**Background**

We are a specialist maker of equipment for aerial photography and sell through dealers. Surveyors, estate agents and small film crews want to put a pocket zoom camera in the air without hiring a helicopter. They need a hexacopter camera drone with a two-axis camera gimbal. Dealers build it, repair it and stock its spares. It is a middle-priced product, so cost matters but does not come before picture quality. We expect to sell 1,000 a year.

**Goals**

- Carry a compact camera of 220 g, 106 x 61 x 33 mm, with a 1/4-20 UNC tripod thread and a lens that runs out 33 mm.
- Hover for at least 14 minutes and land with a fifth of the charge left.
- Sustain a lift of at least 1.8 times the all-up weight, for wind and gusts.
- Come down under control after one motor fails.
- Tilt the camera from straight down to 20 degrees above the horizon and roll it 25 degrees each way, at 100 degrees per second or faster.
- Keep the legs out of the picture, with the camera level or straight down.
- Keep rotor vibration from blurring the picture.

**Constraints**

- All-up mass, with camera and battery: 2.5 kg at most.
- Circle over the turning blades: 950 mm at most. Standing height: 270 mm at most.
- On level ground with the gimbal's roll level, the camera clears the floor by 10 mm at every tilt angle.
- Flown in dry weather at up to 35 °C.
- The battery is changed without tools. A propeller, a leg or a complete arm is changed with hand tools alone.
- We have a general machine shop with turning, milling, routing and sheet-metal work, and an assembly room. Moulders, founders, extruders, circuit-board houses, die-cutters and finishers supply us.

---

**Six discs inside 950 mm**

I start with the weight. Camera, pack, six motors and a light frame should come to about 2.15 kg, or 21.1 N, so each rotor carries 3.5 N in hover. Large slow discs save current, and the blade circle limits them. Twelve-inch propellers would just fit: 305 mm discs 10 mm apart reach 935 mm. At equal speed, though, they take (305/274)^5 = 1.7 times the power of 11-inch ones, and that overloads the motor I have in mind. I choose 274 mm discs on a 285 mm radius. Neighbours clear each other by 11 mm, and the circle over the blades is 844 mm.

The ideal hover power of such a disc at 3.5 N is about 17 W. At half overall efficiency six of them draw about 210 W, or 19 A from three lithium cells. Four fifths of a 6.6 Ah pack then lasts 5.28/19 h, about 16.7 minutes.

At full throttle I want 11 N a rotor at 7,000 rpm. The ideal power is 96 W, which is 0.13 N m, and blade drag may raise that towards 0.2. An 880 rpm/V stator gives 0.0109 N m per ampere: 0.16 N m at its rated 15 A and 0.20 at 18.5 A. It stands 20 A for 30 s. A direct-drive outrunner therefore does the job, and a gearbox would only add wear. I buy the wound stators, magnets and bearings. We turn the base, cap, ring and shaft ourselves, so dealers can stock them singly.

**Which way is forward**

With an arm pointing forward, three legs can stand at 60, 180 and 300 degrees. The front feet are then more than 80 degrees off the lens axis. With the gap between two arms forward, one of three alternate legs would stand only 48 degrees off the axis, and the legs would not be symmetrical about the heading. The arm goes forward. The price is that its end lies 26 degrees above a level lens, so it comes into the picture when the camera looks up, and perhaps at the widest zoom when it is level.

Pack and camera both want the room under the hub. Hanging the gimbal below the pack would lower it by 44 mm of pad, mat and pack, and the craft would stand 284 mm high. I put them side by side: the pack 42 mm behind the centre and the tilt axis 76 mm ahead. The pack's 490 g x 42 mm balances the camera's 220 g x 76 mm and most of the gimbal's own weight.

**Arms, hub and legs**

The arms are 19 mm square 6063 tube with a 1 mm wall. Round tube would need a clamp at every joint; square tube takes bolts straight through. Two 2 mm glass-epoxy plates sandwich the arms, with M3 bolts at radii 64 and 90 mm. Full thrust puts 11 x (285 - 64)/26 = 94 N on the outer bolt, and about 6 MPa in the tube at that hole. The tube is sawn, drilled and slotted, then anodised. The plates are drilled and routed as bare circuit boards, which needs no tooling at 1,000 sets a year.

Each leg is a pair of 2 mm glass-epoxy plates bolted to the sides of its tube and leaning out 35 degrees. The feet stand on a 574 mm circle. Each leg's two bolts are 22 mm apart, and the foot is 116 mm outside their middle. The outer hole therefore takes 116/22 + 0.5 = 5.8 times the foot's load. With the bolts 14 mm apart it would take 8.8 times.

**Holding a propeller on a plain shaft**

A slit 7075 collet grips the 3.17 mm shaft when the cone nut draws it into a tapered collar. The same pull clamps the propeller. Clockwise rotors have left-hand threads, so drag tightens every nut. The propellers are injection-moulded in glass-filled nylon, because 3,000 of each hand justify the moulds and a blade's twist suits no cheaper process.

**Moving the camera**

A servo directly on each axis would carry the overhung camera on its output bearing. I give each axis two 3 x 6 mm flanged bearings and let micro servos push through 1.2 mm wire rods.

In roll, frame, cradle and camera weigh about 330 g and hang some 16 mm below the axis. At 30 degrees that is 0.33 x 9.81 x 0.016 x 0.5 = 0.026 N m, plus 0.008 for the camera's 3.5 mm side offset. The linkage gives 0.18 N m continuously. In tilt the axis passes near the camera's middle. Even 10 mm of imbalance takes only 0.022 N m, against 0.07.

The roll linkage reduces by 1.8 to 1 at the middle and about 3.2 to 1 at one end. A servo speed of 400 degrees per second therefore falls to about 125 there. Tilt stays at about 300 or more.

The gimbal's plates are 2 mm phenolic laminate, routed with tabs and slots that locate each other. Folded metal would put bend tolerance between the bearings. The load is small: about 6 MPa in the front beam at full thrust. The top plate takes the whole overhang in bending, so it is glass epoxy. It hangs from the hub on four rubber grommets.

**Current, heat and wires**

Full thrust takes 6 x 18.5 = 111 A, more than the 8 AWG battery lead carries for long. After 5 s the autopilot eases this to 60 A. Thrust goes with power to the two-thirds, so 66 N falls to about 44 N, still twice the weight. Each arm has its own 25 A fuse on a power board between the hub plates, so a short there leaves five rotors running.

The speed controllers lie on the arms, and a 28 x 18 mm gap pad leads their heat into the aluminium. At 5.6 W the pad itself drops about 4 K. Supply and throttle leads run inside the tubes. The tilt servo's lead hangs in a loop that takes up the roll. Autopilot and GPS sit on two decks above the hub, with the GPS on top.

**Building and mending it**

Each motor is built on the bench and screwed to its arm through access holes in the tube's lower wall. Its controller is then soldered and wrapped. The gimbal is also built on the bench, each beam going on its bearing before the frame closes round it. The arms are laid on the lower plate, plugged into the power board and bolted under the upper plate. Legs, gimbal and stack follow, and the propellers go on last.

To change an arm, a dealer takes off the stack by its four thumb nuts, peels off the battery's mat to reach three bolt heads, undoes the hub nuts, lifts the upper plate and unplugs the arm. A motor alone needs a soldering iron. Two straps hold the pack, and its plug is the only isolator.

**Check against the brief**

- Camera: met. It has 137 mm between the cheeks, and slots in the shelf take its screw.
- All-up mass: 2.15 kg of 2.5, met by estimate; to be weighed.
- Blade circle 844 mm of 950 and height 240 mm of 270: met.
- Hover: 16.7 minutes calculated, to be tested.
- Sustained lift: about 2.1 times the weight calculated, to be tested.
- One motor lost: with the opposite rotor throttled back, four give 44 N against 21 N. Control, above all in yaw, is to be tested. The pair beside the dead rotor turns one way and the far pair the other, so levelling the craft also turns it. The autopilot first needs a landing mode that lets the heading go.
- Gimbal: tilt 90 degrees down and 30 up, roll 30 each way: met. The 125 degrees per second or more rests on the servo's 400, which its order does not name yet; it must name at least 320.
- Floor clearance: met. The least is 15 mm, against 10, at about 66 degrees down; straight down it is 19 mm. At full roll, however, the shelf can reach 83 mm below an axis that stands 79.5 mm high, so the gimbal must be levelled before landing.
- Legs out of the picture: met. With the camera level or straight down, the feet are more than 80 degrees off the lens axis; a 24 mm equivalent lens sees 42.
- Vibration: to be tested, as the grommets' stiffness in use is not known. Softer ones must be chosen if the gimbal's natural frequency on them is not well below the rotors' 66 Hz in hover.
- 35 °C: to be tested. The controllers depend on contact with the arm and on moving air, so I want their temperature measured at full thrust on the first craft. There is no rain sealing.
- Battery and spares: met, though an arm change also takes a new battery mat, and on the two arms that carry radios a new tie and pad.
- Cost: not costed; parts, moulds and labour must be priced before release.

The weak spot is a hard landing. I estimate that the bolt holes in the tubes begin to yield at about 1.6 m/s, against 1 m/s with the bolts 14 mm apart, while the leg roots reach half their strength at 2 m/s. A stretched hole leaves the leg loose, and if it folds at a later landing the craft tips with its blades turning. Before release these holes need bonded bushes, or bolts set further apart, and the legs must pass a drop test.

design.py (build123d, millimetres) builds the pieces and their assembly, and ends with product, the parts list, where each made piece names the folder of its shop programs. Its other words: bodies: what moves as one, the first standing still; joins: how the copies of a body hold; joints: a tree, each at 0 in the pose drawn; loops: pins that close a linkage; order: each copy with the way it comes from, and how far; show: about six seconds of the product at work; flexes: a piece that bends as the hinge; yearly: how many are made in a year; spec: the ratings, loads, sizes and flows of such a product; drives: what moves each axis; tools: tool points with their payload; balances: it walks, flies, swims or balances; harnesses: wires and cables with their ends, holds and runs, cut to length. Part 1 of 3:

FILE: design.py
"""Hexacopter camera drone with a two-axis servo gimbal.

Craft frame: x forward along the plain black arm, y to the left, z up from the underside of the arms.
"""
import math
from functools import cache

from build123d import *


FLOOR = 151  # underside of the arms above the floor
HEADING = 240  # the forward arm, from +x
ARMS, ARM_STEP = range(6), 60
BLUE_ARMS, LEG_ARMS, STUD_ARMS = (2, 4), (1, 3, 5), (1, 2, 4, 5)
RECEIVER_ARM, RADIO_ARM = 5, 2
M2_CLEAR, M3_CLEAR = 2.2, 3.2
NUTS = {2: (4, 1.6), 3: (5.5, 2.4)}  # ISO 4032: across flats, height
WASHER_T = 0.5
SHIM_D, SHIM_T = 4.6, 0.4

# Arms
TUBE, TUBE_WALL, TUBE_CORNER = 19, 1, 0.5
ARM_ROOT, ARM_END, MOTOR_R = 54, 299, 285
HUB_BOLTS, LEG_BOLTS, SPARE_HOLES = (64, 90), (160, 182), (167, 181)
ACCESS_D, CLIP_HOLE_D = 6.5, 7
EDGE_BREAK = 0.2  # on the sawn ends and the mouth of every opening
SIDE_HOLE_R, SIDE_HOLE_D = 267, 12  # a wire hole in one side; the leads take the shorter way by the slot
LEAD_SLOT_R, LEAD_SLOT = 205, (20, 13)  # the controller's leads dive into the tube here

# Hub and stack
PLATE, HUB_T = 1.6, 2
HUB_TIP, HUB_WAIST, HUB_TIP_W = 99, 79, 20
HUB_SLOT = ((57, 21), (70, 28))  # radius and half width of a cable slot's two long edges
HUB_OPENING, HUB_TIE = 64, (-2, 74.5)
BASE_R, BASE_LOBE = 59, 8
BASE_SLOTS = ((8, 70), (18, 70), (42, 44))  # offset and length
POST_XY, POST_D, LOW_POST, HIGH_POST, POST_STUD = 33.5, 5.5, 18, 30, 8
DECK_HALF, DECK_EAR, DECK_SLOT_AT, DECK_SLOT = 35.5, 4.5, 29.5, (44, 3.5)
DECK_HOLE_AT, DECK_HOLE_D = 33.4, 1.5
BASE_Z = TUBE + HUB_T + NUTS[3][1]
MID_DECK_Z = BASE_Z + PLATE + LOW_POST
TOP_DECK_Z = MID_DECK_Z + PLATE + HIGH_POST
THUMB_D, THUMB_H, THUMB_CHAMFER = 9.5, 9, 0.6

# Legs
LEG_T, LEG_LEAN, FOOT_R, FOOT_AT = 2, 35, 5, 287
LEG_HEAD, LEG_TAPER = 150, 1.2  # inner end of the head; each edge opens by this angle
LEG_SPACERS, LEG_SPARE = (0, 87), 144  # up the leg from the foot screw

# Motor: z from the mounting face
BELL_D, RING_Z = 28, (4.5, 25)
RING_BORE = 25.6  # the wall carries the magnets' flux from pole to pole
SHAFT_D, SHAFT_BORE, SHAFT_Z = 3.17, 3.175, (-2, 44)
BEARING_D, BEARING_W, BEARING_SEATS = 7.94, 3.57, (4, 21)  # R2-5ZZ
BOND = 0.04  # room for retaining compound or epoxy in a bonded seat
BEARING_SEAT_D = BEARING_D + BOND
FOOT_D, FOOT_H, FLANGE_D, FLANGE_T = 24.6, 2.5, 27.5, 4
MOUNT_X, MOUNT_Y = 16, 19  # standard 16 x 19 M3 motor pattern
BASE_VENT_D, BASE_VENT_R = 4, 9
INTAKE_W, INTAKE_H, INTAKE_R = 8, 2.3, 12
LEAD_NOTCH_X, LEAD_NOTCH_W, NOTCH_CORNER, LEAD_Z, LEAD_PITCH = 11, 9.6, 1.2, 2.4, 2.5
STATOR_D, STATOR_BORE, STATOR_Z, TEETH, TOOTH_W = 22, 10, (7.5, 21.5), 12, 1.8
COIL_END, COIL_R = 2, (6.6, 10.1)
BOOT_X = 11.9  # the leads' boot reaches so far inside the turning ring
POST_TOP, SHOULDER_D, BASE_BORE = 24.5, 12, 6.5  # the bearing tube
STATOR_SEAT = STATOR_BORE - BOND
MAGNETS, MAGNET_ARC, AIR_GAP = 14, 20, 0.3
SPIGOT_L, SPIGOT_BORE, SPIGOT_D, RING_LEAD_IN = 5, 23.6, RING_BORE - BOND, 0.3
MAGNET_PLAY, NOTCH_R = 0.4, (9.8, 15)  # degrees of play in a magnet's notch, and the radii between which it is cut
CAP_RIM, CAP_TOP, CAP_TOP_D, CAP_HUB_D, CAP_HUB_TOP = 25.8, 28.5, 20, 9, 33.5
CAP_VENTS, CAP_VENT_D, CAP_VENT_R = 5, 6, 8.6
GRUB_Z, SHAFT_FLAT, SHAFT_FLAT_L = 31, 1.35, 4
CLIP_GROOVE, CLIP_T, CLIP_SLOT = 2.3, 0.6, 0.65  # DIN 6799
CLIP_TOP = BEARING_SEATS[0] - BEARING_W - SHIM_T

# Propeller adapter: z from the propeller's seat
SEAT_Z, STUD_D, STUD_CLEAR, STUD_TOP, STUD_THREAD = 45, 5, 5.1, 14, 6
COLLET_Z, COLLET_D, COLLET_CONE, COLLET_BORE, COLLET_REAMED, COLLET_DEPTH = -9, 7.5, 7, 3.15, 9, 9.5
SLIT_W, SLIT_L = 0.6, 8
COLLAR_D, COLLAR_H, DISC_D, DISC_T, DISC_CHAMFER = 10.7, 8, 15, 1.6, 0.7
SPINNER_D, SPINNER_H, SPINNER_SKIRT, SPINNER_THREAD, SPINNER_DRILLED = 11.4, 17, 5, 7.7, 9
SPINNER_TIP, SPINNER_FLANK = 2.6, 21  # radii of the ogive
TOMMY_D, TOMMY_Z = 2, 12.5
TOMMY_SPOT_D, TOMMY_SPOT_Y = 2.5, 3.2  # the drill starts square on a spot face, and the far mouth has one for balance

# Propeller of the 11 x 4.7 inch class; neighbouring tips clear by 11
PROP_HUB_D, PROP_HUB_H, PROP_BORE, CONING = 13.5, 6, 5.03, 1
BLADE_NOSE, BLADE_TAIL = 0.3, 0.7  # the parting's land on the round nose; the trailing edge is the thinnest that this press fills
AEROFOIL = ((0, 0), (0.06, 0.62), (0.3, 1), (0.64, 0.78), (1, 0))  # share of the chord from the nose, and of the swell over the lands
BLADE = [  # radius, chord, twist, thickness, lead of the mid chord, camber
    (4, 9.5, 12, 3.6, 0, 0), (12, 12, 19, 3.2, 0, 0.1), (22, 17.5, 23, 2.8, 0, 0.4), (35, 23.5, 23, 2.4, 0, 0.8),
    (50, 27.5, 20, 2.1, 0, 1.1), (65, 29, 17, 1.9, 0, 1.3), (79, 29, 14, 1.7, 0, 1.3), (93, 27, 11, 1.5, 0, 1.2),
    (106, 24, 9, 1.4, 0, 1), (118, 19, 8, 1.3, -0.3, 0.8), (126.5, 13.5, 7, 1.2, -0.8, 0.5), (132.5, 8, 6, 1.1, -1.3, 0.3),
    (137, 2.5, 6, 1, -2, 0.05)]
BLADE_ANGLES = (154, 21, 100, 144, 29, 92)

# Speed controller and its wrap: x is the radius on the arm
PCB, TAPE_T = 1.6, 1
ESC_R, ESC_SIZE = 220, (48, 18)
ESC_PAD_R, ESC_PAD = 230, (28, 18)
ESC_PHASE_X, PHASE_PITCH = 21.4, 5.6  # lands for the motor's leads, from its middle
ESC_LEAD_X, ESC_POWER_Y, ESC_SIGNAL_Y = -13, -3, 4.2  # wire pads on its underside
WRAP_T = 0.4
WRAP = [(194, 29.5, 9.8, 6), (204, 32, 10.4, 6), (218, 30.5, 10.6, 5), (233, 28.5, 10.6, 4), (248, 27.5, 10.4, 3.5), (264, 27.5, 10, 4)]  # radius, top, half width, corner; without the tape's wrinkles

# Power board
POWER_Z, POWER_FLAT, POWER_SCREW_R = 4, 36, 37
POWER_TONGUES = ((90, 58, 31), (210, 51, 20), (270, 70, 32))  # direction, reach, width
INLET_SCREW, INLET_EAR = (15.5, -75), 4.5  # a screw on either side of the battery socket's mouth
POWER_SCREW_ANGLES = (30, 90, 150, 210, 330)
POWER_SOCKET_Y, SIGNAL_SOCKET_Y = -4.8, 6.4

# Autopilot: z from the underside of its case
CASE, CASE_CORNER, CASE_WALL, DRAFT = (71, 45), 3, 1.5, 1.5
SHUT_OFF = 3  # draft of the side walls, along which cavity and core meet in the notches
CASE_SPLIT, CASE_TOP, PAD_T = 5.5, 14, 3
PILOT_SIZE, PILOT_SCREWS = (66.5, 40.5), (60, 34)
PILOT_Z = CASE_SPLIT - PCB
CASE_SEAT, CASE_LEDGE, CASE_BOSS_D, CASE_PILOT_D, CASE_BLEND = 2, 6.5, 4.4, 1.7, 0.5
HEADER_NOTCH = (23.5, 22.5)  # from x, width
TOP_PORTS = {"power": (2, 15), "radio": (-14, 15), "gps": (2, -15), "i2c": (-14, -15)}
TOP_PORT = (13, 7.5)
USB_X, USB_AXIS, USB_PORT = 19, 1.3, (11.8, 9)  # the axis over the board; the port clears a USB micro-B overmould of 10.6 x 8.5
PILOT_PAD, GPS_PAD = (60, 38), (40, 38)
GPS_SIZE, PATCH, PATCH_H, PATCH_Y = 38, 25, 4, 6
FEED_Y, FEED_PIN, FEED_HOLE = -2, 0.8, 1  # the patch's feed pin, from its middle
GPS_SLEEVE = [(-23, 6.6, 12), (-14, 7, 13), (0, 7.4, 14), (12, 7.2, 14), (19, 6.4, 13.5), (24, 5, 10)]  # y, height and half width of its crown

# Bought units and their pads
BATTERY, BATTERY_X, BATTERY_EDGE = (48, 136, 38), -42, 4
BATTERY_PAD, BATTERY_PAD_T, MAT_T, HEAD_ROOM = (40, 128), 4, 2, 7
BATTERY_Z = -HUB_T - BATTERY_PAD_T - MAT_T
STRAP_Y, STRAP_W, STRAP_T, STRAP_SLOT = 30, 16, 1.2, (18, 3)  # the slots lie along both edges of the pad
RECEIVER, RECEIVER_R, RECEIVER_Z, RECEIVER_TIE_R = (54, 14, 26), 129.5, 6, 132
CHANNELS, PIN_PITCH, PIN_SIDE, PIN_L = range(1, 9), 2.54, 0.64, 6  # standard servo header: rows for signal, +5 V and ground
COAX_AT, COAX_D, COAX_H = (-16, -7), 2, 1.2  # the telemetry radio's U.FL socket
RADIO, RADIO_R, RADIO_Z, RADIO_TIE_R = (36, 5, 19), 118, 10.5, 120
RADIO_PAD, RADIO_PAD_T = (30, 16), 3
RECEIVER_Y, RADIO_Y = (TUBE / 2 + RADIO_PAD_T + size[1] / 2 for size in (RECEIVER, RADIO))
TIE_W, TIE_T, TIE_HEAD = 4.8, 1.3, (7.9, 8, 5.6)
CAMERA, CAMERA_X, CAMERA_Y = (28, 106, 60), -3, -3.5  # from the tilt axis
LENS_Y, LENS_Z = 11.5, 29
LENS = ((57, 3), (52, 6), (46, 16), (42, 25), (38.5, 33))  # diameter, reach from the body
TRIPOD_D = 6.35  # 1/4-20 UNC

# Micro servo: z from the underside of its ears
SERVO, SERVO_AXIS, SERVO_UP, SERVO_DOWN = (22.8, 12.2), 6.1, 6.8, 15.9
SERVO_MID = SERVO_AXIS - SERVO[0] / 2
EARS, EAR_T, EAR_PITCH = 32.3, 2.5, 27.8
SERVO_COLLAR, SPLINE_D, SPLINE_TOP, SERVO_LEAD_Z = 10.8, 4.8, 13.8, -12
HORN_R, HORN_T, HORN_TOP, HORN_HOLE = 14, 1.5, 15, 1.25
HORN_MOUTH, HORN_FLARE = 1.5, 0.6  # the rod's hole is eased from both faces, so that the Z-bend threads in and rocks 7 degrees without play

# Gimbal: z from the roll axis
ROLL_Z, SHEET = -71.5, 2
TAB, TAB_PLAY, RELIEF = 8, 0.1, 1.6  # reliefs let the cutter clear a tab's corners
GROMMET_HOLE, GROMMET_D, GROMMET_LIP, GROMMET_BORE = 6, 9, 2, 4
ANCHOR_D, ANCHOR_HOLE, ANCHOR_H = 5.6, 4.2, 1.5  # KF2-M3 broaching nut: body and shank are equally high
REAR_MOUNT, FRONT_MOUNT, MOUNT_EAR = (-12.5, 18), (38, 8), 5.5  # behind the roll frame and ahead of its pushrod's swing, where a straight key reaches
GROMMETS = [(x, s * y) for x, y in (REAR_MOUNT, FRONT_MOUNT) for s in (-1, 1)]
HANGER_TOP = -ROLL_Z - HUB_T - GROMMET_LIP - SHEET
HANGER_X, HANGER_HALF, HANGER_SIDE_Y, HANGER_NOSE = (-1, 18), 14.5, 10.5, 8  # x: inner faces of the rear and front plates
HANGER_SHOULDER_X, HANGER_WAIST = -7, (3, 15.5)
SERVO_WAY_W, SERVO_WAY_Z = 13.4, 22  # the roll servo comes out aft through this notch
SIDE_BOTTOM, REAR_TOP, GUSSET_X, GUSSET_Z = 10, 46, -11, 58
FRONT_TABS, REAR_TABS, TOP_TAB_X, TOP_SCREW_X = (17, 56), (17, 37), -3, 10
SIDE_WINDOW, SIDE_WINDOW_D = (1.5, 57.5), 9.5
ROLL_SERVO_Z, ROLL_HORN_ANGLE, ROLL_STOPPER = 44.5, 10, (28, -7.5)
PIVOT_D, PIVOT_W, PIVOT_FLANGE, PIVOT_FLANGE_T, PIVOT_PROUD = 6, 2.5, 7.2, 0.6, 0.4  # MF63ZZ EE: the inner ring stands proud on both sides
PIVOT_SEAT_D = PIVOT_D + BOND
BEAM_GAP = PIVOT_FLANGE_T + PIVOT_PROUD
BEAM_X = (HANGER_X[0] - 1.5 * SHEET - BEAM_GAP, HANGER_X[1] + 1.5 * SHEET + BEAM_GAP)  # mid planes
BEAM_HALF, BEAM_TABS, BEAM_PEAK, LEAD_TIE_Y = 71, (38, 62), 7, 18
FRAME_TOP, FRAME_GAP = -2.5, 22  # underside of the top plates
FRAME_LOW = FRAME_TOP - FRAME_GAP
FRAME_X, FRAME_HALF, FORK_INNER, FORK_END, TOP_INNER = (-8.5, 25.5), 86.5, 74, 71, 20
FRAME_POSTS = ((15, 26), (-2, 81), (64, 82.2))
FORK_Y, FORK_TAB_X, FORK_PLATE_X, FORK_NOSE = 77.5, 63, (55, 71), 7
TILT_X, TILT_Z = 76, -16.5
CHEEK_Y, SHELF_DROP, SHELF_X, SHELF_HALF = 69.5, 30, (-18, 20), 73  # from the tilt axis
CHEEK_X, CHEEK_TOP, LEVER_TOP, CHEEK_TABS, CHEEK_SCREW_X = (-6, 14), 12, 17, (-9, 12), 2
SHELF_SLOTS, SHELF_SLOT = (-11, 0, 11), (58, 6.6)
LEVER_R, LEVER_ANGLE, TILT_HORN_ANGLE, TILT_SERVO_X = 13, 19, 30, 8.5  # both lean back with the camera level
SLEEVE_D, SLEEVE_L = 4.6, FORK_Y - CHEEK_Y - SHEET - BEAM_GAP
NUT_SLOT_AT, SCREW_SLOT_L, SQUARE_NUT = 2.6, 7.5, (4, 4, 1.2)  # T-slot for an M2 screw and a DIN 562 nut
ROD_D, ROD_BEND, ROD_STEP, ROD_TAIL, ROD_OVER = 1.2, 1.5, 2.5, 5, 9
STOPPER_D, STOPPER_L, STOPPER_EYE, STOPPER_PLAY, STOPPER_STEM = 5, 7.8, 4.2, 0.05, 4.2
STOPPER_PIN, STOPPER_HOLE, STOPPER_THREAD, STOPPER_DRILLED = 2.97, 3, 4.4, 5.2  # the pin runs in a reamed hole
STOPPER_NECK = SHEET + 2 * STOPPER_PLAY

BELOW, ABOVE = (Align.CENTER, Align.CENTER, Align.MAX), (Align.CENTER, Align.CENTER, Align.MIN)


def polar(r, angle, side=0):
    c, s = math.cos(math.radians(angle)), math.sin(math.radians(angle))
    return r * c - side * s, r * s + side * c


def up_leg(along):
    """A point of the leg's centre line, from the foot screw."""
    return polar(along, 90 + LEG_LEAN)


POWER_SCREWS = [*(polar(POWER_SCREW_R, a) for a in POWER_SCREW_ANGLES), *((s * INLET_SCREW[0], INLET_SCREW[1]) for s in (-1, 1))]

# Each pushrod runs from the corner of its Z-bend to the eye of its stopper.
LEVER = polar(LEVER_R, 90 + LEVER_ANGLE)
ROLL_SERVO_X, TILT_SERVO_Z = HANGER_X[1] - EAR_T, FRAME_TOP - EAR_T
TILT_ROD_Y = CHEEK_Y - SHEET / 2 - STOPPER_PLAY - STOPPER_EYE
TILT_SERVO_Y = TILT_ROD_Y - polar(HORN_R, TILT_HORN_ANGLE)[0]
ROLL_PIN = Vector(ROLL_SERVO_X + HORN_TOP - HORN_T / 2, 0, ROLL_SERVO_Z) + Vector(0, *polar(HORN_R, ROLL_HORN_ANGLE))
ROLL_EYE = Vector(ROLL_PIN.X - ROD_STEP, *ROLL_STOPPER)
ROLL_ROD = ROLL_EYE - ROLL_PIN + Vector(ROD_STEP, 0, 0)
TILT_PIN = Vector(TILT_SERVO_X - polar(HORN_R, TILT_HORN_ANGLE)[1], TILT_ROD_Y, TILT_SERVO_Z + HORN_TOP - HORN_T / 2)
TILT_EYE = Vector(TILT_X + LEVER[0], TILT_ROD_Y, TILT_Z + LEVER[1])
TILT_ROD = TILT_EYE - TILT_PIN - Vector(0, 0, ROD_STEP)
TILT_ROD_DIP = math.degrees(math.atan2(-TILT_ROD.Z, TILT_ROD.X))


# ---------------------------------------------------------------- features that pieces share

def rounded_outline(corners):
    """A sketch through corners (x, y, radius)."""
    with BuildSketch() as outline:
        with BuildLine():
            Polyline([c[:2] for c in corners], close=True)
        make_face()
        for x, y, radius in corners:
            if radius:
                fillet(outline.vertices().sort_by_distance((x, y, 0))[0], radius)
    return outline.sketch


def both_sides(corners):
    """Corners (x, y, radius), followed by their mirror images across x = 0."""
    return [*corners, *((-x, y, r) for x, y, r in reversed(corners) if x)]


def half_section(points):
    """A sketch through points (radius, z), to revolve about z."""
    with BuildSketch(Plane.XZ) as section:
        with BuildLine():
            Polyline(points, close=True)
        make_face()
    return section.sketch


def holes(places, d):
    with Locations(*places):
        Circle(d / 2, mode=Mode.SUBTRACT)


def tabs(places, angle):
    """Tabs on an edge, pointing along +y turned by angle, relieved at their roots."""
    with Locations(*[Pos(x, y) * Rot(0, 0, angle) for x, y in places]):
        Rectangle(TAB, 2 * SHEET)
        holes([(s * (TAB + RELIEF) / 2, 0) for s in (-1, 1)], RELIEF)


def mortises(places, angle):
    """Slots for tabs, lying along x turned by angle, relieved at their ends."""
    with Locations(*[Pos(x, y) * Rot(0, 0, angle) for x, y in places]):
        Rectangle(TAB + TAB_PLAY, SHEET + TAB_PLAY, mode=Mode.SUBTRACT)
        with GridLocations(TAB + TAB_PLAY - RELIEF, SHEET + TAB_PLAY, 2, 2):
            Circle(RELIEF / 2, mode=Mode.SUBTRACT)


def nut_slot(x, y, angle):
    """A T-slot for an M2 screw and its nut, running in from an edge along +y turned by angle."""
    with Locations(Pos(x, y) * Rot(0, 0, angle)):
        SlotOverall(2 * SCREW_SLOT_L, M2_CLEAR, rotation=90, mode=Mode.SUBTRACT)
        with Locations((0, NUT_SLOT_AT + RELIEF / 2)):
            SlotCenterToCenter(SQUARE_NUT[0], RELIEF, mode=Mode.SUBTRACT)


def servo_window(x, y):
    """Window and ear holes for a servo whose output is at x, y and whose case runs on along -y."""
    with Locations((x, y + SERVO_MID)):
        RectangleRounded(SERVO[1] + 0.4, SERVO[0] + 0.4, 0.9, mode=Mode.SUBTRACT)
        holes([(0, s * EAR_PITCH / 2) for s in (-1, 1)], M2_CLEAR)


# ---------------------------------------------------------------- airframe

def make_arm():
    with BuildPart() as arm:
        with BuildSketch(Plane.YZ.offset(ARM_ROOT)):
            RectangleRounded(TUBE, TUBE, TUBE_CORNER)
            Rectangle(TUBE - 2 * TUBE_WALL, TUBE - 2 * TUBE_WALL, mode=Mode.SUBTRACT)
        extrude(amount=ARM_END - ARM_ROOT)
        with Locations(*[(r, 0) for r in HUB_BOLTS + SPARE_HOLES]):
            Hole(M3_CLEAR / 2)
        with Locations(*[Pos(r, 0, 0) * Rot(90, 0, 0) for r in LEG_BOLTS]):
            Hole(M3_CLEAR / 2)
        with Locations(Pos(SIDE_HOLE_R, 0, 0) * Rot(90, 0, 0)):
            Cylinder(SIDE_HOLE_D / 2, TUBE, align=ABOVE, mode=Mode.SUBTRACT)
        motor_screws = [(MOTOR_R + s * MOUNT_X / 2, 0) for s in (-1, 1)]
        with BuildSketch():
            with Locations(*motor_screws):
                Circle(M3_CLEAR / 2)
            with Locations((MOTOR_R, 0)):
                Circle(CLIP_HOLE_D / 2)
            with Locations((LEAD_SLOT_R, 0)):
                RectangleRounded(*LEAD_SLOT, 3)
        extrude(amount=TUBE, mode=Mode.SUBTRACT)
        with Locations(*motor_screws):  # the motor screws and their key pass the lower wall
            Cylinder(ACCESS_D / 2, TUBE, align=BELOW, mode=Mode.SUBTRACT)
        ends = [arm.faces().sort_by(Axis.X)[k].outer_wire() for k in (0, -1)]
        mouths = [wire for axis in (Axis.Y, Axis.Z) for k in (0, -1) for wire in arm.faces().sort_by(axis)[k].inner_wires()]
        chamfer([edge for wire in ends + mouths for edge in wire.edges()], EDGE_BREAK)
    return arm.part


def hub_outline(slotted):
    """Six lobes with a bolt pair each, and a cable slot in the waist after each of the slotted arms."""
    (r0, w0), (r1, w1) = HUB_SLOT
    slot = rounded_outline([(r0, -w0, 2), (r1, -w1, 2), (r1, w1, 2), (r0, w0, 2)])
    with BuildSketch() as hub:
        with BuildLine():
            for angle in (k * ARM_STEP for k in ARMS):
                Line(polar(HUB_TIP, angle, -HUB_TIP_W / 2), polar(HUB_TIP, angle, HUB_TIP_W / 2))
                ThreePointArc(polar(HUB_TIP, angle, HUB_TIP_W / 2), polar(HUB_WAIST, angle + ARM_STEP / 2), polar(HUB_TIP, angle + ARM_STEP, -HUB_TIP_W / 2))
        make_face()
        fillet(hub.vertices(), 3)
        holes([polar(r, k * ARM_STEP) for r in HUB_BOLTS for k in ARMS], M3_CLEAR)
        with Locations(*[Rot(0, 0, (k + 0.5) * ARM_STEP) for k in slotted]):
            add(slot, mode=Mode.SUBTRACT)
    return hub.sketch


def make_lower_hub_plate():
    with BuildPart() as plate:
        with BuildSketch():
            add(hub_outline((0, 1, 4, 5)))  # the two rear waists are whole and carry the battery
            holes(POWER_SCREWS, M3_CLEAR)
            holes(GROMMETS, ANCHOR_HOLE)
            holes([(TOP_SCREW_X, s * HANGER_SIDE_Y) for s in (-1, 1)], 6)  # room over the hanger's screw heads
            with Locations((BATTERY_X, 0)), GridLocations(BATTERY_PAD[0] + STRAP_SLOT[1], 2 * STRAP_Y, 2, 2):
                RectangleRounded(*STRAP_SLOT, 1, rotation=90, mode=Mode.SUBTRACT)
        extrude(amount=HUB_T)
    return plate.part


def make_upper_hub_plate():
    with BuildPart() as plate:
        with BuildSketch():
            add(hub_outline(ARMS))
            Circle(HUB_OPENING / 2, mode=Mode.SUBTRACT)
        extrude(amount=HUB_T)
    return plate.part


def make_stack_base():
    studs = [polar(HUB_BOLTS[0], k * ARM_STEP) for k in STUD_ARMS]
    with BuildPart() as base:
        with BuildSketch() as plan:
            Circle(BASE_R)
            with Locations(*studs):
                Circle(BASE_LOBE)
            fillet([v for v in plan.vertices() if abs(math.hypot(v.X, v.Y) - BASE_R) < 0.01 and abs(v.Y) > 1], 8)
            holes(studs, M3_CLEAR)
            with GridLocations(2 * POST_XY, 2 * POST_XY, 2, 2):
                Circle(M3_CLEAR / 2, mode=Mode.SUBTRACT)
            for y, length in BASE_SLOTS:
                with Locations((0, y), (0, -y)):
                    SlotOverall(length, DECK_SLOT[1], mode=Mode.SUBTRACT)
        extrude(amount=PLATE)
    return base.part


def make_deck():
    with BuildPart() as deck:
        with BuildSketch() as plan:
            Rectangle(2 * DECK_HALF, 2 * DECK_HALF)
            with GridLocations(2 * POST_XY, 2 * POST_XY, 2, 2):
                Circle(DECK_EAR)
            fillet([v for v in plan.vertices() if abs(max(abs(v.X), abs(v.Y)) - DECK_HALF) < 0.01], 4)
            with GridLocations(2 * POST_XY, 2 * POST_XY, 2, 2):
                Circle(M3_CLEAR / 2, mode=Mode.SUBTRACT)
            with PolarLocations(DECK_SLOT_AT, 4):
                SlotOverall(*DECK_SLOT, rotation=90, mode=Mode.SUBTRACT)
            with PolarLocations(DECK_HOLE_AT, 4):
                Circle(DECK_HOLE_D / 2, mode=Mode.SUBTRACT)
        extrude(amount=PLATE)
    return deck.part


def make_leg_plate():
    """Origin at the foot screw; x runs out along the arm."""
    under, inner = FLOOR - FOOT_R, LEG_HEAD - FOOT_AT

    apex = up_leg(-FOOT_R / math.sin(math.radians(LEG_TAPER)))  # where its two edges would meet

    def edge(side, height):
        return apex[0] - (height - apex[1]) * math.tan(math.radians(LEG_LEAN + side * LEG_TAPER)), height

    with BuildPart() as leg:
        with BuildSketch():
            add(rounded_outline([(*apex, FOOT_R), (*edge(-1, under + TUBE), 10), (inner, under + TUBE, 4), (inner, under, 4), (*edge(1, under), 10)]))
            holes([up_leg(s) for s in (*LEG_SPACERS, LEG_SPARE)] + [(r - FOOT_AT, under + TUBE / 2) for r in LEG_BOLTS], M3_CLEAR)
        extrude(amount=LEG_T)
    return leg.part


def make_thumb_nut():
    with BuildPart() as nut:
        Cylinder(THUMB_D / 2, THUMB_H, align=ABOVE)  # knurled on the lathe and drawn plain
        chamfer(nut.edges().filter_by(GeomType.CIRCLE), THUMB_CHAMFER)
        Hole(1.5)
    return nut.part


# ---------------------------------------------------------------- motor

def make_motor_base():
    seat, post = BEARING_SEAT_D / 2, STATOR_SEAT / 2
    with BuildPart() as base:
        revolve(half_section([
            (seat + 0.3, 0), (FOOT_D / 2, 0), (FLANGE_D / 2, FOOT_H), (FLANGE_D / 2, FLANGE_T), (SHOULDER_D / 2, FLANGE_T), (SHOULDER_D / 2, STATOR_Z[0]),
            (post, STATOR_Z[0]), (post, POST_TOP - 0.3), (post - 0.3, POST_TOP), (seat + 0.3, POST_TOP), (seat, POST_TOP - 0.3), (seat, BEARING_SEATS[1]),
            (BASE_BORE / 2, BEARING_SEATS[1]), (BASE_BORE / 2, BEARING_SEATS[0]), (seat, BEARING_SEATS[0]), (seat, 0.3)]), Axis.Z)
        with Locations((MOUNT_X / 2, 0), (-MOUNT_X / 2, 0), (0, MOUNT_Y / 2), (0, -MOUNT_Y / 2)):
            Hole(1.5)
        with PolarLocations(BASE_VENT_R, 4, 45):
            Hole(BASE_VENT_D / 2)
        with BuildSketch():  # intakes lead air over the arm to the vents
            with PolarLocations(INTAKE_R + INTAKE_W / 2, 4, 45):
                SlotCenterToCenter(INTAKE_W, INTAKE_W)
        extrude(amount=INTAKE_H, mode=Mode.SUBTRACT)
        with BuildSketch():
            with Locations((-LEAD_NOTCH_X - 4, 0)):
                RectangleRounded(8, LEAD_NOTCH_W, NOTCH_CORNER)
        extrude(amount=FLANGE_T, mode=Mode.SUBTRACT)
    return base.part


def stator_teeth():
    with BuildSketch() as teeth:
        Circle(STATOR_D / 2)
        Circle(COIL_R[1] + 0.1, mode=Mode.SUBTRACT)
        with PolarLocations(STATOR_D / 2, TEETH, 180 / TEETH):
            Rectangle(3, 1.4, mode=Mode.SUBTRACT)
        with PolarLocations(sum(COIL_R) / 2, TEETH):
            Rectangle(4.4, TOOTH_W)
        Circle(COIL_R[0] - 0.1)
        Circle(STATOR_BORE / 2, mode=Mode.SUBTRACT)
    return teeth.sketch


def make_stator_core():
    with BuildPart() as core:
        with BuildSketch(Plane.XY.offset(STATOR_Z[0])):
            add(stator_teeth())
        extrude(amount=STATOR_Z[1] - STATOR_Z[0])
    return core.part


def make_stator_winding():
    """Twelve coils, the ring of their links, and the boot from which the three leads leave."""
    low, stack = STATOR_Z[0] - COIL_END, STATOR_Z[1] - STATOR_Z[0]
    with BuildPart() as winding:
        with BuildSketch(Plane.XY.offset(low)):
            with PolarLocations(0, TEETH):
                Polygon((COIL_R[0], -1.6), (9.8, -2.4), (9.8, 2.4), (COIL_R[0], 1.6), align=None)
        extrude(amount=stack + 2 * COIL_END)
        with BuildSketch(Plane.XY.offset(STATOR_Z[0])):
            with PolarLocations(sum(COIL_R) / 2, TEETH):
                Rectangle(4.4, TOOTH_W)
        extrude(amount=stack, mode=Mode.SUBTRACT)
        with BuildSketch(Plane.XY.offset(low)):
            Circle(9.4)
            with Locations((-BOOT_X, 0)):
                Rectangle(4, 6, align=(Align.MIN, Align.CENTER))
            Circle(7.4, mode=Mode.SUBTRACT)
        extrude(amount=-0.7)
        with BuildSketch(Plane.XZ):
            Polygon((-LEAD_NOTCH_X - 0.2, 1), (-LEAD_NOTCH_X - 0.2, low), (-BOOT_X, low), (-BOOT_X, 3.8), (-BELL_D / 2, 3.8), (-BELL_D / 2, 1), align=None)
        extrude(amount=1.5 * LEAD_PITCH, both=True)
    return winding.part


def make_flux_ring():
    with BuildPart() as ring:
        Cylinder(BELL_D / 2, RING_Z[1] - RING_Z[0], align=ABOVE)
        Hole(RING_BORE / 2)
        chamfer(ring.edges().group_by(Axis.Z)[0].sort_by(SortBy.RADIUS)[0], RING_LEAD_IN)
    return ring.part


def make_magnet():
    inner, length = STATOR_D / 2 + AIR_GAP, STATOR_Z[1] - STATOR_Z[0]
    with BuildPart() as magnet:
        revolve(half_section([(inner, 0), (RING_BORE / 2 - 0.03, 0), (RING_BORE / 2 - 0.03, length), (inner, length)]), Axis.Z, MAGNET_ARC)
    return magnet.part


def magnet_notch():
    half = (MAGNET_ARC + MAGNET_PLAY) / 2
    return rounded_outline([(*polar(r, side * half), 1.3) for side in (-1, 1) for r in NOTCH_R[::-side]])


def make_bell_cap():
    """The teeth of its spigot space the magnets, and the notches' floors set their height."""
    spigot, face = SPIGOT_D / 2, RING_Z[1]
    with BuildPart() as cap:
        revolve(half_section([
            (SHAFT_BORE / 2, face), (SPIGOT_BORE / 2, face), (SPIGOT_BORE / 2, face - SPIGOT_L), (spigot - 0.3, face - SPIGOT_L), (spigot, face - SPIGOT_L + 0.5),
            (spigot, face), (BELL_D / 2, face), (BELL_D / 2, CAP_RIM), (CAP_TOP_D / 2, CAP_TOP), (CAP_HUB_D / 2, CAP_TOP), (CAP_HUB_D / 2, CAP_HUB_TOP - 0.4),
            (CAP_HUB_D / 2 - 0.4, CAP_HUB_TOP), (SHAFT_BORE / 2, CAP_HUB_TOP)]), Axis.Z)
        with PolarLocations(CAP_VENT_R, CAP_VENTS, 180 / CAP_VENTS):
            Cylinder(CAP_VENT_D / 2, CAP_HUB_TOP, align=ABOVE, mode=Mode.SUBTRACT)
        with BuildSketch(Plane.XY.offset(CAP_RIM)):  # the vents run out through the shoulder
            with PolarLocations(CAP_VENT_R + CAP_VENT_D / 2, CAP_VENTS, 180 / CAP_VENTS):
                SlotCenterToCenter(CAP_VENT_D, CAP_VENT_D)
        extrude(amount=CAP_TOP - CAP_RIM, mode=Mode.SUBTRACT)
        notch = magnet_notch()
        with BuildSketch(Plane.XY.offset(STATOR_Z[1])):
            with PolarLocations(0, MAGNETS):
                add(notch)
        extrude(amount=-SPIGOT_L, mode=Mode.SUBTRACT)
        with Locations(Pos(0, 0, GRUB_Z) * Rot(0, 90, 0)):
            Cylinder(1.5, CAP_HUB_D, align=ABOVE, mode=Mode.SUBTRACT)
    return cap.part


def make_motor_shaft():
    with BuildPart() as shaft:
        with Locations((0, 0, SHAFT_Z[0])):
            Cylinder(SHAFT_D / 2, SHAFT_Z[1] - SHAFT_Z[0], align=ABOVE)
        chamfer(shaft.edges().filter_by(GeomType.CIRCLE), 0.3)
        with BuildSketch(Plane.XY.offset(CLIP_TOP + CLIP_SLOT - CLIP_T)):
            Circle(SHAFT_D)
            Circle(CLIP_GROOVE / 2, mode=Mode.SUBTRACT)
        extrude(amount=-CLIP_SLOT, mode=Mode.SUBTRACT)
        with Locations((SHAFT_FLAT + 1, 0, GRUB_Z)):  # flat for the cap's set screw
            Box(2, SHAFT_D, SHAFT_FLAT_L, mode=Mode.SUBTRACT)
    return shaft.part


# ---------------------------------------------------------------- propeller and adapter

def cone_radius(z):
    """The taper that collet and collar share."""
    return COLLET_D / 2 - (z - COLLET_Z) * (COLLET_D - STUD_D) / 2 / COLLET_CONE


COLLAR_THROAT = COLLET_Z + COLLET_CONE * (COLLET_D - STUD_CLEAR) / (COLLET_D - STUD_D)


def make_collet():
    """The cone nut draws its slit taper into the collar, which shuts the jaws on the motor shaft."""
    with BuildPart() as collet:
        revolve(half_section([(0, COLLET_Z), (COLLET_D / 2, COLLET_Z), (STUD_D / 2, COLLET_Z + COLLET_CONE), (STUD_D / 2, STUD_TOP - 0.6),
                              (STUD_D / 2 - 0.6, STUD_TOP), (0, STUD_TOP)]), Axis.Z)
        with Locations((0, 0, COLLET_Z)):
            Cylinder(1.5, COLLET_DEPTH, align=ABOVE, mode=Mode.SUBTRACT)
            Cylinder(COLLET_BORE / 2, COLLET_REAMED, align=ABOVE, mode=Mode.SUBTRACT)  # the jaws spring onto the shaft
            Box(2 * COLLET_D, SLIT_W, SLIT_L, align=ABOVE, mode=Mode.SUBTRACT)
    return collet.part


def make_collar():
    with BuildPart() as collar:
        revolve(half_section([
            (cone_radius(-COLLAR_H), -COLLAR_H), (COLLAR_D / 2 - 0.6, -COLLAR_H), (COLLAR_D / 2, 0.6 - COLLAR_H), (COLLAR_D / 2, -DISC_T - 0.8),
            (DISC_D / 2, -DISC_T), (DISC_D / 2, 0), (STUD_CLEAR / 2, 0), (STUD_CLEAR / 2, COLLAR_THROAT)]), Axis.Z)
    return collar.part


def make_propeller_washer():
    with BuildPart() as washer:
        Cylinder(DISC_D / 2, DISC_T, align=ABOVE)
        chamfer(washer.edges().sort_by(Axis.Z)[-1], DISC_CHAMFER)
        Hole(STUD_CLEAR / 2)
    return washer.part


SPINNER_SHOULDER = (polar(SPINNER_TIP, 25)[0], SPINNER_H - SPINNER_TIP + polar(SPINNER_TIP, 25)[1])


def make_cone_nut():
    with BuildPart() as nut:
        with BuildSketch(Plane.XZ):
            with BuildLine():
                Polyline((0, SPINNER_H), (0, 0), (SPINNER_D / 2, 0), (SPINNER_D / 2, SPINNER_SKIRT))
                RadiusArc((SPINNER_D / 2, SPINNER_SKIRT), SPINNER_SHOULDER, -SPINNER_FLANK)
                RadiusArc(SPINNER_SHOULDER, (0, SPINNER_H), -SPINNER_TIP)
            make_face()
        revolve(axis=Axis.Z)
        Cylinder(STUD_D / 2, SPINNER_THREAD, align=ABOVE, mode=Mode.SUBTRACT)
        Cylinder(2.1, SPINNER_DRILLED, align=ABOVE, mode=Mode.SUBTRACT)
        with Locations(Pos(0, 0, TOMMY_Z) * Rot(90, 0, 0)):
            Hole(TOMMY_D / 2)
        with Locations(*[Pos(0, s * TOMMY_SPOT_Y, TOMMY_Z) * Rot(-s * 90, 0, 0) for s in (-1, 1)]):
            Cylinder(TOMMY_SPOT_D / 2, SPINNER_D / 2, align=ABOVE, mode=Mode.SUBTRACT)
    return nut.part


def camber_line(row, hand):
    """Trailing edge, crest and leading edge of a blade section, as (y, z). Hand 1 turns anticlockwise from above."""
    radius, chord, twist, _, lead, camber = row
    half, rise = polar(chord / 2, twist)
    return [(hand * (lead + f * half), polar(radius, CONING)[1] + f * rise + lift - camber / 2) for f, lift in ((-1, 0), (0.15, camber), (1, 0))]


def blade_side(row, hand, side):
    """The back (side 1) or the face (-1) of a blade section, from its round nose to its thin tail."""
    tail, crest, nose = map(Vector, camber_line(row, hand))
    points = []
    for s, swell in AEROFOIL:
        land = BLADE_NOSE + s * (BLADE_TAIL - BLADE_NOSE)
        mean = nose * (1 - s) * (1 - 2 * s) + crest * 4 * s * (1 - s) + tail * s * (2 * s - 1)
        points.append(mean + Vector(0, side * (land + swell * (row[3] - land)) / 2))
    return Edge.make_spline(points, parameters=[math.sqrt(s) for s, _ in AEROFOIL])


def propeller_body(hand):
    with BuildPart() as blade:
        for row in BLADE:
            back, face = (blade_side(row, hand, side) for side in (1, -1))
            with BuildSketch(Plane.YZ.offset(row[0])):
                with BuildLine():
                    add([back, face])
                    for end in (0, 1):
                        Line(face @ end, back @ end)
                make_face()
        loft()
    with BuildPart() as body:
        with BuildSketch():
            Circle(PROP_HUB_D / 2)
        extrude(amount=PROP_HUB_H / 2, both=True)
        with PolarLocations(0, 2):
            add(blade.part)
    return body.part


def make_propeller(hand):
    with BuildPart() as propeller:
        add(propeller_body(hand))
        Hole(PROP_BORE / 2)
    return propeller.part


def make_propeller_cw():
    return make_propeller(-1)


def make_propeller_ccw():
    return make_propeller(1)


# ---------------------------------------------------------------- electronics

def slab(size, thickness, corner):
    with BuildPart() as flat:
        with BuildSketch():
            RectangleRounded(*size, corner)
        extrude(amount=thickness)
    return flat.part


def make_speed_controller():
    return slab(ESC_SIZE, PCB, 1)


def make_controller_pad():
    return slab(ESC_PAD, TAPE_T, 1)


def make_autopilot_pad():
    return slab(PILOT_PAD, PAD_T, 2)


def make_gps_pad():
    return slab(GPS_PAD, PAD_T, 2)


def make_radio_pad():
    return slab(RADIO_PAD, RADIO_PAD_T, 2)


REAR_HEAD = (-HUB_BOLTS[0] - BATTERY_X, 0)  # the rear arm's inner bolt, from the middle of the pack


def make_battery_pad():
    """Firm foam over the whole pack, thicker than the five screw heads that lie in its holes."""
    heads = [polar(HUB_BOLTS[0], k * ARM_STEP) for k in BLUE_ARMS] + POWER_SCREWS[2:4]
    with BuildPart() as pad:
        with BuildSketch():
            RectangleRounded(*BATTERY_PAD, 2)
            holes([REAR_HEAD, *((x - BATTERY_X, y) for x, y in heads)], HEAD_ROOM)
        extrude(amount=BATTERY_PAD_T)
    return pad.part


def make_battery_mat():
    """Unpierced rubber: it covers the screw heads, and grips the pack against sliding out lengthwise."""
    with BuildPart() as mat:
        with BuildSketch():
            RectangleRounded(*BATTERY_PAD, 2)
            with Locations(REAR_HEAD):
                RectangleRounded(HEAD_ROOM, 2 * HEAD_ROOM, 1)
        extrude(amount=MAT_T)
    return mat.part


def wrap_section(row, grow):
    r, top, half, corner = row
    with BuildSketch(Plane.YZ.offset(r)) as section:
        add(rounded_outline(both_sides([(TUBE / 2 + grow, -grow, TUBE_CORNER + grow), (TUBE / 2 + grow, TUBE - 3, 0), (half + grow, top + grow, corner + grow)])))
    return section.sketch


def make_arm_wrap():
    with BuildPart() as wrap:
        loft([wrap_section(row, WRAP_T) for row in WRAP])
        loft([wrap_section(row, 0) for row in WRAP], mode=Mode.SUBTRACT)
    return wrap.part


def make_power_board():
    with BuildPart() as board:
        with BuildSketch() as plan:
            RegularPolygon(POWER_FLAT, 6, major_radius=False, rotation=30)
            for angle, reach, width in POWER_TONGUES:
                with Locations(polar(reach / 2, angle)):
                    Rectangle(reach, width, rotation=angle)
            with Locations((0, INLET_SCREW[1] - INLET_EAR)):
                Rectangle(2 * (INLET_SCREW[0] + INLET_EAR), 4 * INLET_EAR, align=(Align.CENTER, Align.MIN))
            fillet(plan.vertices(), 1.5)
            holes(POWER_SCREWS, M3_CLEAR)
        extrude(amount=PCB)
    return board.part


def make_autopilot_board():
    with BuildPart() as board:
        add(slab(PILOT_SIZE, PCB, 2))
        with GridLocations(*PILOT_SCREWS, 2, 2):
            Hole(1.2)
    return board.part


def make_gps_board():
    with BuildPart() as board:
        add(slab((GPS_SIZE, GPS_SIZE), PCB, 2))
        with Locations((0, PATCH_Y + FEED_Y)):
            Hole(FEED_HOLE / 2)
    return board.part


def make_patch_antenna():
    with BuildPart() as patch:
        add(slab((PATCH, PATCH), PATCH_H, 2.5))
        with Locations((0, FEED_Y, PATCH_H)):  # the feed pin is soldered through the board and clipped flush
            Cylinder(1.2, 0.4, align=ABOVE)
            Cylinder(FEED_PIN / 2, PATCH_H + PCB, align=BELOW)
    return patch.part


def sleeve_section(row, grow):
    y, high, crown = row
    with BuildSketch(Plane.XZ.offset(-y)) as section:
        add(rounded_outline(both_sides([(GPS_SIZE / 2 + 3 + grow, -grow, 1.2 + grow), (GPS_SIZE / 2 + 3 + grow, 3 + grow, 1.2 + grow), (crown, high + grow, 8)])))
    return section.sketch


def make_gps_wrap():
    with BuildPart() as wrap:
        loft([sleeve_section(row, WRAP_T) for row in GPS_SLEEVE])
        loft([sleeve_section(row, 0) for row in GPS_SLEEVE], mode=Mode.SUBTRACT)
    return wrap.part


def usb_notch(z, depth):
    """One half of the USB port, cut from the rim at z."""
    with BuildPart() as notch:
        with BuildSketch(Plane.XY.offset(z)):
            with Locations((USB_X, CASE[1] / 2)):
                Rectangle(USB_PORT[0], 4 * CASE_WALL)
        extrude(amount=depth, taper=SHUT_OFF)
        fillet(notch.edges().group_by(Axis.Z)[-1 if depth > 0 else 0].filter_by(Axis.Y), CASE_BLEND)
    return notch.part


def base_outside():
    with BuildPart() as shell:
        with BuildSketch(Plane.XY.offset(CASE_SPLIT)):
            RectangleRounded(*CASE, CASE_CORNER)
        extrude(amount=-CASE_SPLIT, taper=SHUT_OFF)
    return shell.part


def base_notch():
    return usb_notch(CASE_SPLIT, USB_AXIS - USB_PORT[1] / 2)


def make_case_base():
    inside = (CASE[0] - 2 * CASE_WALL, CASE[1] - 2 * CASE_WALL)
    with BuildPart() as base:
        add(base_outside())
        with BuildSketch(Plane.XY.offset(CASE_SPLIT)):
            RectangleRounded(*inside, CASE_CORNER - CASE_WALL)
        extrude(amount=-PCB, taper=DRAFT, mode=Mode.SUBTRACT)
        x, y = inside[0] / 2 - 0.1, inside[1] / 2 - 0.1
        with BuildSketch(Plane.XY.offset(PILOT_Z)):  # the board lies on a ledge in each corner
            quarter = [(x - CASE_LEDGE, y, 0.6), (x - CASE_LEDGE, y - CASE_LEDGE, 2.5), (x, y - CASE_LEDGE, 0.6)]
            add(rounded_outline(both_sides([*((u, -v, r) for u, v, r in quarter), *reversed(quarter)])))
        extrude(amount=CASE_WALL - PILOT_Z, mode=Mode.SUBTRACT)
        fillet(base.edges().filter_by_position(Axis.Z, CASE_WALL - 0.01, CASE_WALL + 0.01), CASE_BLEND)
        with GridLocations(*PILOT_SCREWS, 2, 2):
            Cylinder(2.3, CASE_SEAT, align=ABOVE, mode=Mode.SUBTRACT)
            Cylinder(1.2, PILOT_Z, align=ABOVE, mode=Mode.SUBTRACT)
        add(base_notch(), mode=Mode.SUBTRACT)
    return base.part


def lid_outside():
    with BuildPart() as shell:
        with BuildSketch():
            RectangleRounded(*CASE, CASE_CORNER)
        extrude(amount=CASE_TOP - CASE_SPLIT, taper=SHUT_OFF)
        fillet(shell.faces().sort_by(Axis.Z)[-1].edges(), 1.5)
    return shell.part


def make_case_lid():
    deep = CASE_TOP - CASE_SPLIT - CASE_WALL
    lean = deep * math.tan(math.radians(1))
    with BuildPart() as lid:
        add(lid_outside())
        with BuildSketch():
            RectangleRounded(CASE[0] - 2 * CASE_WALL, CASE[1] - 2 * CASE_WALL, CASE_CORNER - CASE_WALL)
        extrude(amount=deep, taper=SHUT_OFF, mode=Mode.SUBTRACT)
        fillet(lid.faces().filter_by(Plane.XY).sort_by(Axis.Z)[1].edges(), CASE_BLEND)
        with GridLocations(*PILOT_SCREWS, 2, 2):
            Cone(CASE_BOSS_D / 2, CASE_BOSS_D / 2 + lean, deep, align=ABOVE)
            Cone((CASE_PILOT_D + lean) / 2, (CASE_PILOT_D - lean) / 2, deep, align=ABOVE, mode=Mode.SUBTRACT)
        with BuildSketch():  # the input and output pins lie open at the two ends; four sockets are plugged from above
            with PolarLocations(HEADER_NOTCH[0] + 10, 2):
                RectangleRounded(20, HEADER_NOTCH[1], 1)
            with Locations(*TOP_PORTS.values()):
                RectangleRounded(*TOP_PORT, 1)
        extrude(amount=CASE_TOP - CASE_SPLIT, taper=DRAFT, mode=Mode.SUBTRACT)
        add(usb_notch(0, USB_AXIS + USB_PORT[1] / 2), mode=Mode.SUBTRACT)
    return lid.part


def make_battery():
    with BuildPart() as pack:
        Box(*BATTERY, align=BELOW)
        fillet(pack.edges(), BATTERY_EDGE)
    return pack.part


def make_battery_strap():
    """A loop round the pack and over the lower hub plate. Its two legs lean in alike, so it draws the pack straight up."""
    half, slot = BATTERY[0] / 2, BATTERY_PAD[0] / 2
    lean = math.asin(BATTERY_EDGE / (BATTERY_EDGE - BATTERY_Z - HUB_T))
    bundle = rounded_outline(both_sides([(half, BATTERY_Z - BATTERY[2], BATTERY_EDGE), (half, -HUB_T - (half - slot) / math.tan(lean), BATTERY_EDGE), (slot, -HUB_T, 0), (slot, 0, 0)]))
    with BuildPart() as strap:
        with BuildSketch(Plane.XZ):
            add(bundle)
            offset(amount=STRAP_T)
            add(bundle, mode=Mode.SUBTRACT)
        extrude(amount=STRAP_W / 2, both=True)
    return strap.part

def make_receiver():
    length, thick, high = RECEIVER
    with BuildPart() as receiver:
        Box(*RECEIVER)
        fillet(receiver.edges(), 0.8)
        with BuildSketch(Plane.XZ):  # seam between the halves of its case
            Rectangle(length + 1, high + 1)
            Rectangle(length - 0.6, high - 0.6, mode=Mode.SUBTRACT)
        extrude(amount=0.3, mode=Mode.SUBTRACT)
        with Locations((-10, 3, high / 2)):  # telemetry port
            Box(10, 4, 4, mode=Mode.SUBTRACT)
        for from_end, d in ((7, 3), (16.5, 4)):  # lamp and bind button
            with Locations(Pos(length / 2 - from_end, thick / 2, 8) * Rot(90, 0, 0)):
                Cylinder(d / 2, 2, mode=Mode.SUBTRACT)
        with BuildSketch(Plane.YZ.offset(-length / 2)):  # well of the 3 x 8 servo pins
            Rectangle(3 * PIN_PITCH + 0.6, len(CHANNELS) * PIN_PITCH + 0.6)
            with GridLocations(PIN_PITCH, PIN_PITCH, 3, len(CHANNELS)):
                Rectangle(PIN_SIDE, PIN_SIDE, mode=Mode.SUBTRACT)
        extrude(amount=PIN_L, mode=Mode.SUBTRACT)
    return receiver.part


def make_telemetry_radio():
    length, thick, high = RADIO
    with BuildPart() as radio:
        with Locations((0, (PCB - thick) / 2, 0)):
            Box(length, PCB, high)
        Box(length - 8, thick, high - 3)  # screening can
        with Locations(Pos(COAX_AT[0], PCB - thick / 2, COAX_AT[1]) * Rot(-90, 0, 0)):
            Cylinder(COAX_D / 2, COAX_H, align=ABOVE)
    return radio.part


def cable_tie(corners, head):
    """A strap round corners (y, z) of what it binds, taken anticlockwise, with its ratchet head at head."""
    with BuildPart() as tie:
        with BuildSketch(Plane.YZ):
            bundle = Polygon(*corners, align=None)
            offset(amount=TIE_T)
            add(bundle, mode=Mode.SUBTRACT)
        extrude(amount=TIE_W / 2, both=True)
        with Locations(head):
            Box(*TIE_HEAD, align=ABOVE)
            Box(TIE_W, TIE_T, TIE_HEAD[2] + 4, align=ABOVE)
    return tie.part


def make_receiver_tie():
    near, low = TUBE / 2 + RADIO_PAD_T, RECEIVER_Z - RECEIVER[2] / 2
    far = near + RECEIVER[1]
    return cable_tie([(-TUBE / 2, 0), (near, low), (far, low), (far, TUBE), (-TUBE / 2, TUBE)], Pos(0, 0, TUBE + TIE_T / 2))


def make_radio_tie():
    near, top = TUBE / 2 + RADIO_PAD_T, RADIO_Z + RADIO[2] / 2
    far, low = near + RADIO[1], top - RADIO[2]
    return cable_tie([(-TUBE / 2, 0), (TUBE / 2, 0), (near + PCB, low), (far, low + 1.5), (far, top - 1.5), (near + PCB, top), (near, top), (-TUBE / 2, TUBE)],
                     Pos(0, -TUBE / 2 + 2, -TIE_T / 2) * Rot(180, 0, 0))


# ---------------------------------------------------------------- gimbal

def make_hanger_top():
    rear, wide = REAR_MOUNT[0] - MOUNT_EAR, REAR_MOUNT[1] + MOUNT_EAR
    left = [(FRONT_MOUNT[0] + MOUNT_EAR, FRONT_MOUNT[1] + MOUNT_EAR), HANGER_WAIST, (HANGER_SHOULDER_X, wide), (rear, wide)]
    with BuildPart() as plate:
        with BuildSketch():
            add(rounded_outline([(x, side * y, MOUNT_EAR) for side in (1, -1) for x, y in left[::side]]))
            holes(GROMMETS, GROMMET_HOLE)
            holes([(TOP_SCREW_X, s * HANGER_SIDE_Y) for s in (-1, 1)], M2_CLEAR)
            mortises([(TOP_TAB_X, s * HANGER_SIDE_Y) for s in (-1, 1)], 0)
        extrude(amount=SHEET)
    return plate.part


def hanger_outline(top, tab_heights):
    with BuildSketch() as plate:
        add(rounded_outline(both_sides([(5, -HANGER_NOSE, 6), (HANGER_HALF, 5, 6), (HANGER_HALF, top, 1)])))
        Circle(PIVOT_SEAT_D / 2, mode=Mode.SUBTRACT)
        mortises([(s * HANGER_SIDE_Y, z) for s in (-1, 1) for z in tab_heights], 90)
    return plate.sketch


def make_hanger_front():
    with BuildPart() as plate:
        with BuildSketch():
            add(hanger_outline(HANGER_TOP, FRONT_TABS))
            servo_window(0, ROLL_SERVO_Z)
        extrude(amount=SHEET)
    return plate.part


def make_hanger_rear():
    with BuildPart() as plate:
        with BuildSketch():
            add(hanger_outline(REAR_TOP, REAR_TABS))
            with Locations((0, REAR_TOP)):
                RectangleRounded(SERVO_WAY_W, 2 * (REAR_TOP - SERVO_WAY_Z), 2, mode=Mode.SUBTRACT)
        extrude(amount=SHEET)
    return plate.part


def make_hanger_side():
    rear, front = HANGER_X
    with BuildPart() as plate:
        with BuildSketch():
            add(rounded_outline([(rear, SIDE_BOTTOM, 0), (front, SIDE_BOTTOM, 0), (front, HANGER_TOP, 0), (GUSSET_X, HANGER_TOP, 0), (GUSSET_X, GUSSET_Z, 2), (rear, REAR_TOP + 2, 2)]))
            tabs([(front, z) for z in FRONT_TABS], -90)
            tabs([(rear, z) for z in REAR_TABS], 90)
            tabs([(TOP_TAB_X, HANGER_TOP)], 0)
            nut_slot(TOP_SCREW_X, HANGER_TOP, 180)
            holes([SIDE_WINDOW], SIDE_WINDOW_D)
        extrude(amount=SHEET)
    return plate.part


def beam_outline():
    """A cross beam of the roll frame, with a peak that carries the pivot screw."""
    with BuildSketch() as beam:
        add(rounded_outline(both_sides([(BEAM_HALF, FRAME_LOW, 0), (BEAM_HALF, FRAME_TOP, 0), (13, FRAME_TOP, 3), (0, 1.4 * BEAM_PEAK, BEAM_PEAK)])))
        holes([(0, 0)], M3_CLEAR)
        tabs([(s * y, FRAME_TOP) for s in (-1, 1) for y in BEAM_TABS], 0)
        tabs([(s * y, FRAME_LOW) for s in (-1, 1) for y in BEAM_TABS], 180)
        with Locations(*[(s * sum(BEAM_TABS) / 2, FRAME_TOP - FRAME_GAP / 2) for s in (-1, 1)]):
            RectangleRounded(30, 10, 3, mode=Mode.SUBTRACT)
    return beam.sketch


def make_front_beam():
    with BuildPart() as beam:
        with BuildSketch():
            add(beam_outline())
            holes([ROLL_STOPPER], STOPPER_HOLE)
        extrude(amount=SHEET)
    return beam.part


def make_rear_beam():
    with BuildPart() as beam:
        with BuildSketch():
            add(beam_outline())
            with Locations((0, TILT_SERVO_Z + SERVO_LEAD_Z + 1)):  # window for the tilt servo's lead
                RectangleRounded(20, 9, 3, mode=Mode.SUBTRACT)
            holes([(LEAD_TIE_Y, TILT_SERVO_Z + SERVO_LEAD_Z + s * 3.5) for s in (-1, 1)], M3_CLEAR)  # and for its tie
        extrude(amount=SHEET)
    return beam.part


def frame_features(side):
    """What the top and bottom plates of the roll frame share on one side."""
    holes([(x, side * y) for x, y in FRAME_POSTS], M3_CLEAR)
    mortises([(x, side * y) for x in BEAM_X for y in BEAM_TABS], 90)
    mortises([(FORK_TAB_X, side * FORK_Y)], 0)


def fork_corners(side):
    return [(x, side * y, r) for x, y, r in ((FRAME_X[0], FRAME_HALF, 2), (FORK_END, FRAME_HALF, 2), (FORK_END, FORK_INNER, 1), (FRAME_X[1], FORK_INNER, 3))]


def make_frame_bottom():
    with BuildPart() as plate:
        with BuildSketch():
            add(rounded_outline(fork_corners(-1) + fork_corners(1)[::-1]))
            for side in (-1, 1):
                frame_features(side)
                with Locations((TILT_SERVO_X, side * 53)):
                    RectangleRounded(16, 36, 3, mode=Mode.SUBTRACT)
            with Locations((sum(HANGER_X) / 2, 0)):  # the spanner's way to the pivot nuts
                RectangleRounded(20, 34, 3, mode=Mode.SUBTRACT)
        extrude(amount=SHEET)
    return plate.part


def make_frame_top():
    """The left top plate; turned over, it is the right one, whose servo window stays empty."""
    with BuildPart() as plate:
        with BuildSketch():
            add(rounded_outline([(FRAME_X[0], TOP_INNER, 2), (FRAME_X[1], TOP_INNER, 2), *fork_corners(1)[::-1]]))
            frame_features(1)
            with Locations(Pos(TILT_SERVO_X, TILT_SERVO_Y) * Rot(0, 0, 180)):
                servo_window(0, 0)
        extrude(amount=SHEET)
    return plate.part


def make_pivot_plate():
    """Origin on the tilt axis."""
    rear, front = (x - TILT_X for x in FORK_PLATE_X)
    low, top = FRAME_LOW - TILT_Z, FRAME_TOP - TILT_Z
    with BuildPart() as plate:
        with BuildSketch():
            add(rounded_outline([(rear, low, 0), (FORK_NOSE, low, 6), (FORK_NOSE, 6, 6), (front + 2, top, 2), (rear, top, 0)]))
            Circle(PIVOT_SEAT_D / 2, mode=Mode.SUBTRACT)
            tabs([(FORK_TAB_X - TILT_X, top)], 0)
            tabs([(FORK_TAB_X - TILT_X, low)], 180)
        extrude(amount=SHEET)
    return plate.part


def cheek_outline(crown):
    """A cheek of the cradle about the tilt axis; crown: the corners of its upper end, from the front."""
    rear, front = CHEEK_X
    with BuildSketch() as cheek:
        add(rounded_outline([(SHELF_X[0] + 1, -SHELF_DROP, 0), (SHELF_X[1] - 1, -SHELF_DROP, 0), (SHELF_X[1] - 1, 3 - SHELF_DROP, 1), (front, 6 - SHELF_DROP, 3), *crown,
                             (rear, 8 - SHELF_DROP, 3), (SHELF_X[0] + 1, 3 - SHELF_DROP, 1)]))
        holes([(0, 0)], M3_CLEAR)
        tabs([(x, -SHELF_DROP) for x in CHEEK_TABS], 180)
        nut_slot(CHEEK_SCREW_X, -SHELF_DROP, 0)
    return cheek.sketch


def make_plain_cheek():
    with BuildPart() as cheek:
        extrude(cheek_outline([(CHEEK_X[1], CHEEK_TOP, 3), (CHEEK_X[0], CHEEK_TOP, 3)]), SHEET)
    return cheek.part


def make_lever_cheek():
    with BuildPart() as cheek:
        with BuildSketch():
            add(cheek_outline([(CHEEK_X[1], 8, 8), (2, LEVER_TOP, 6), (LEVER[0] - 4.7, LEVER_TOP, 4), (LEVER[0] - 4.7, 8, 4), (CHEEK_X[0], 3, 4)]))
            holes([LEVER], STOPPER_HOLE)
        extrude(amount=SHEET)
    return cheek.part


def make_shelf():
    with BuildPart() as shelf:
        with BuildSketch():
            with Locations((sum(SHELF_X) / 2, 0)):
                RectangleRounded(SHELF_X[1] - SHELF_X[0], 2 * SHELF_HALF, 2)
            with Locations(*[(x, s * (SHELF_SLOT[0] / 2 + 3)) for x in SHELF_SLOTS for s in (-1, 1)]):
                RectangleRounded(SHELF_SLOT[1], SHELF_SLOT[0], 2, mode=Mode.SUBTRACT)
            mortises([(x, s * CHEEK_Y) for x in CHEEK_TABS for s in (-1, 1)], 0)
            holes([(CHEEK_SCREW_X, s * CHEEK_Y) for s in (-1, 1)], M2_CLEAR)
            holes([(SHELF_X[0], TILT_ROD_Y - 0.5)], 4)  # clears the pushrod with the lens straight down
        extrude(amount=SHEET)
    return shelf.part


def make_pivot_sleeve():
    return ring(M3_CLEAR, SHIM_D, SLEEVE_L)
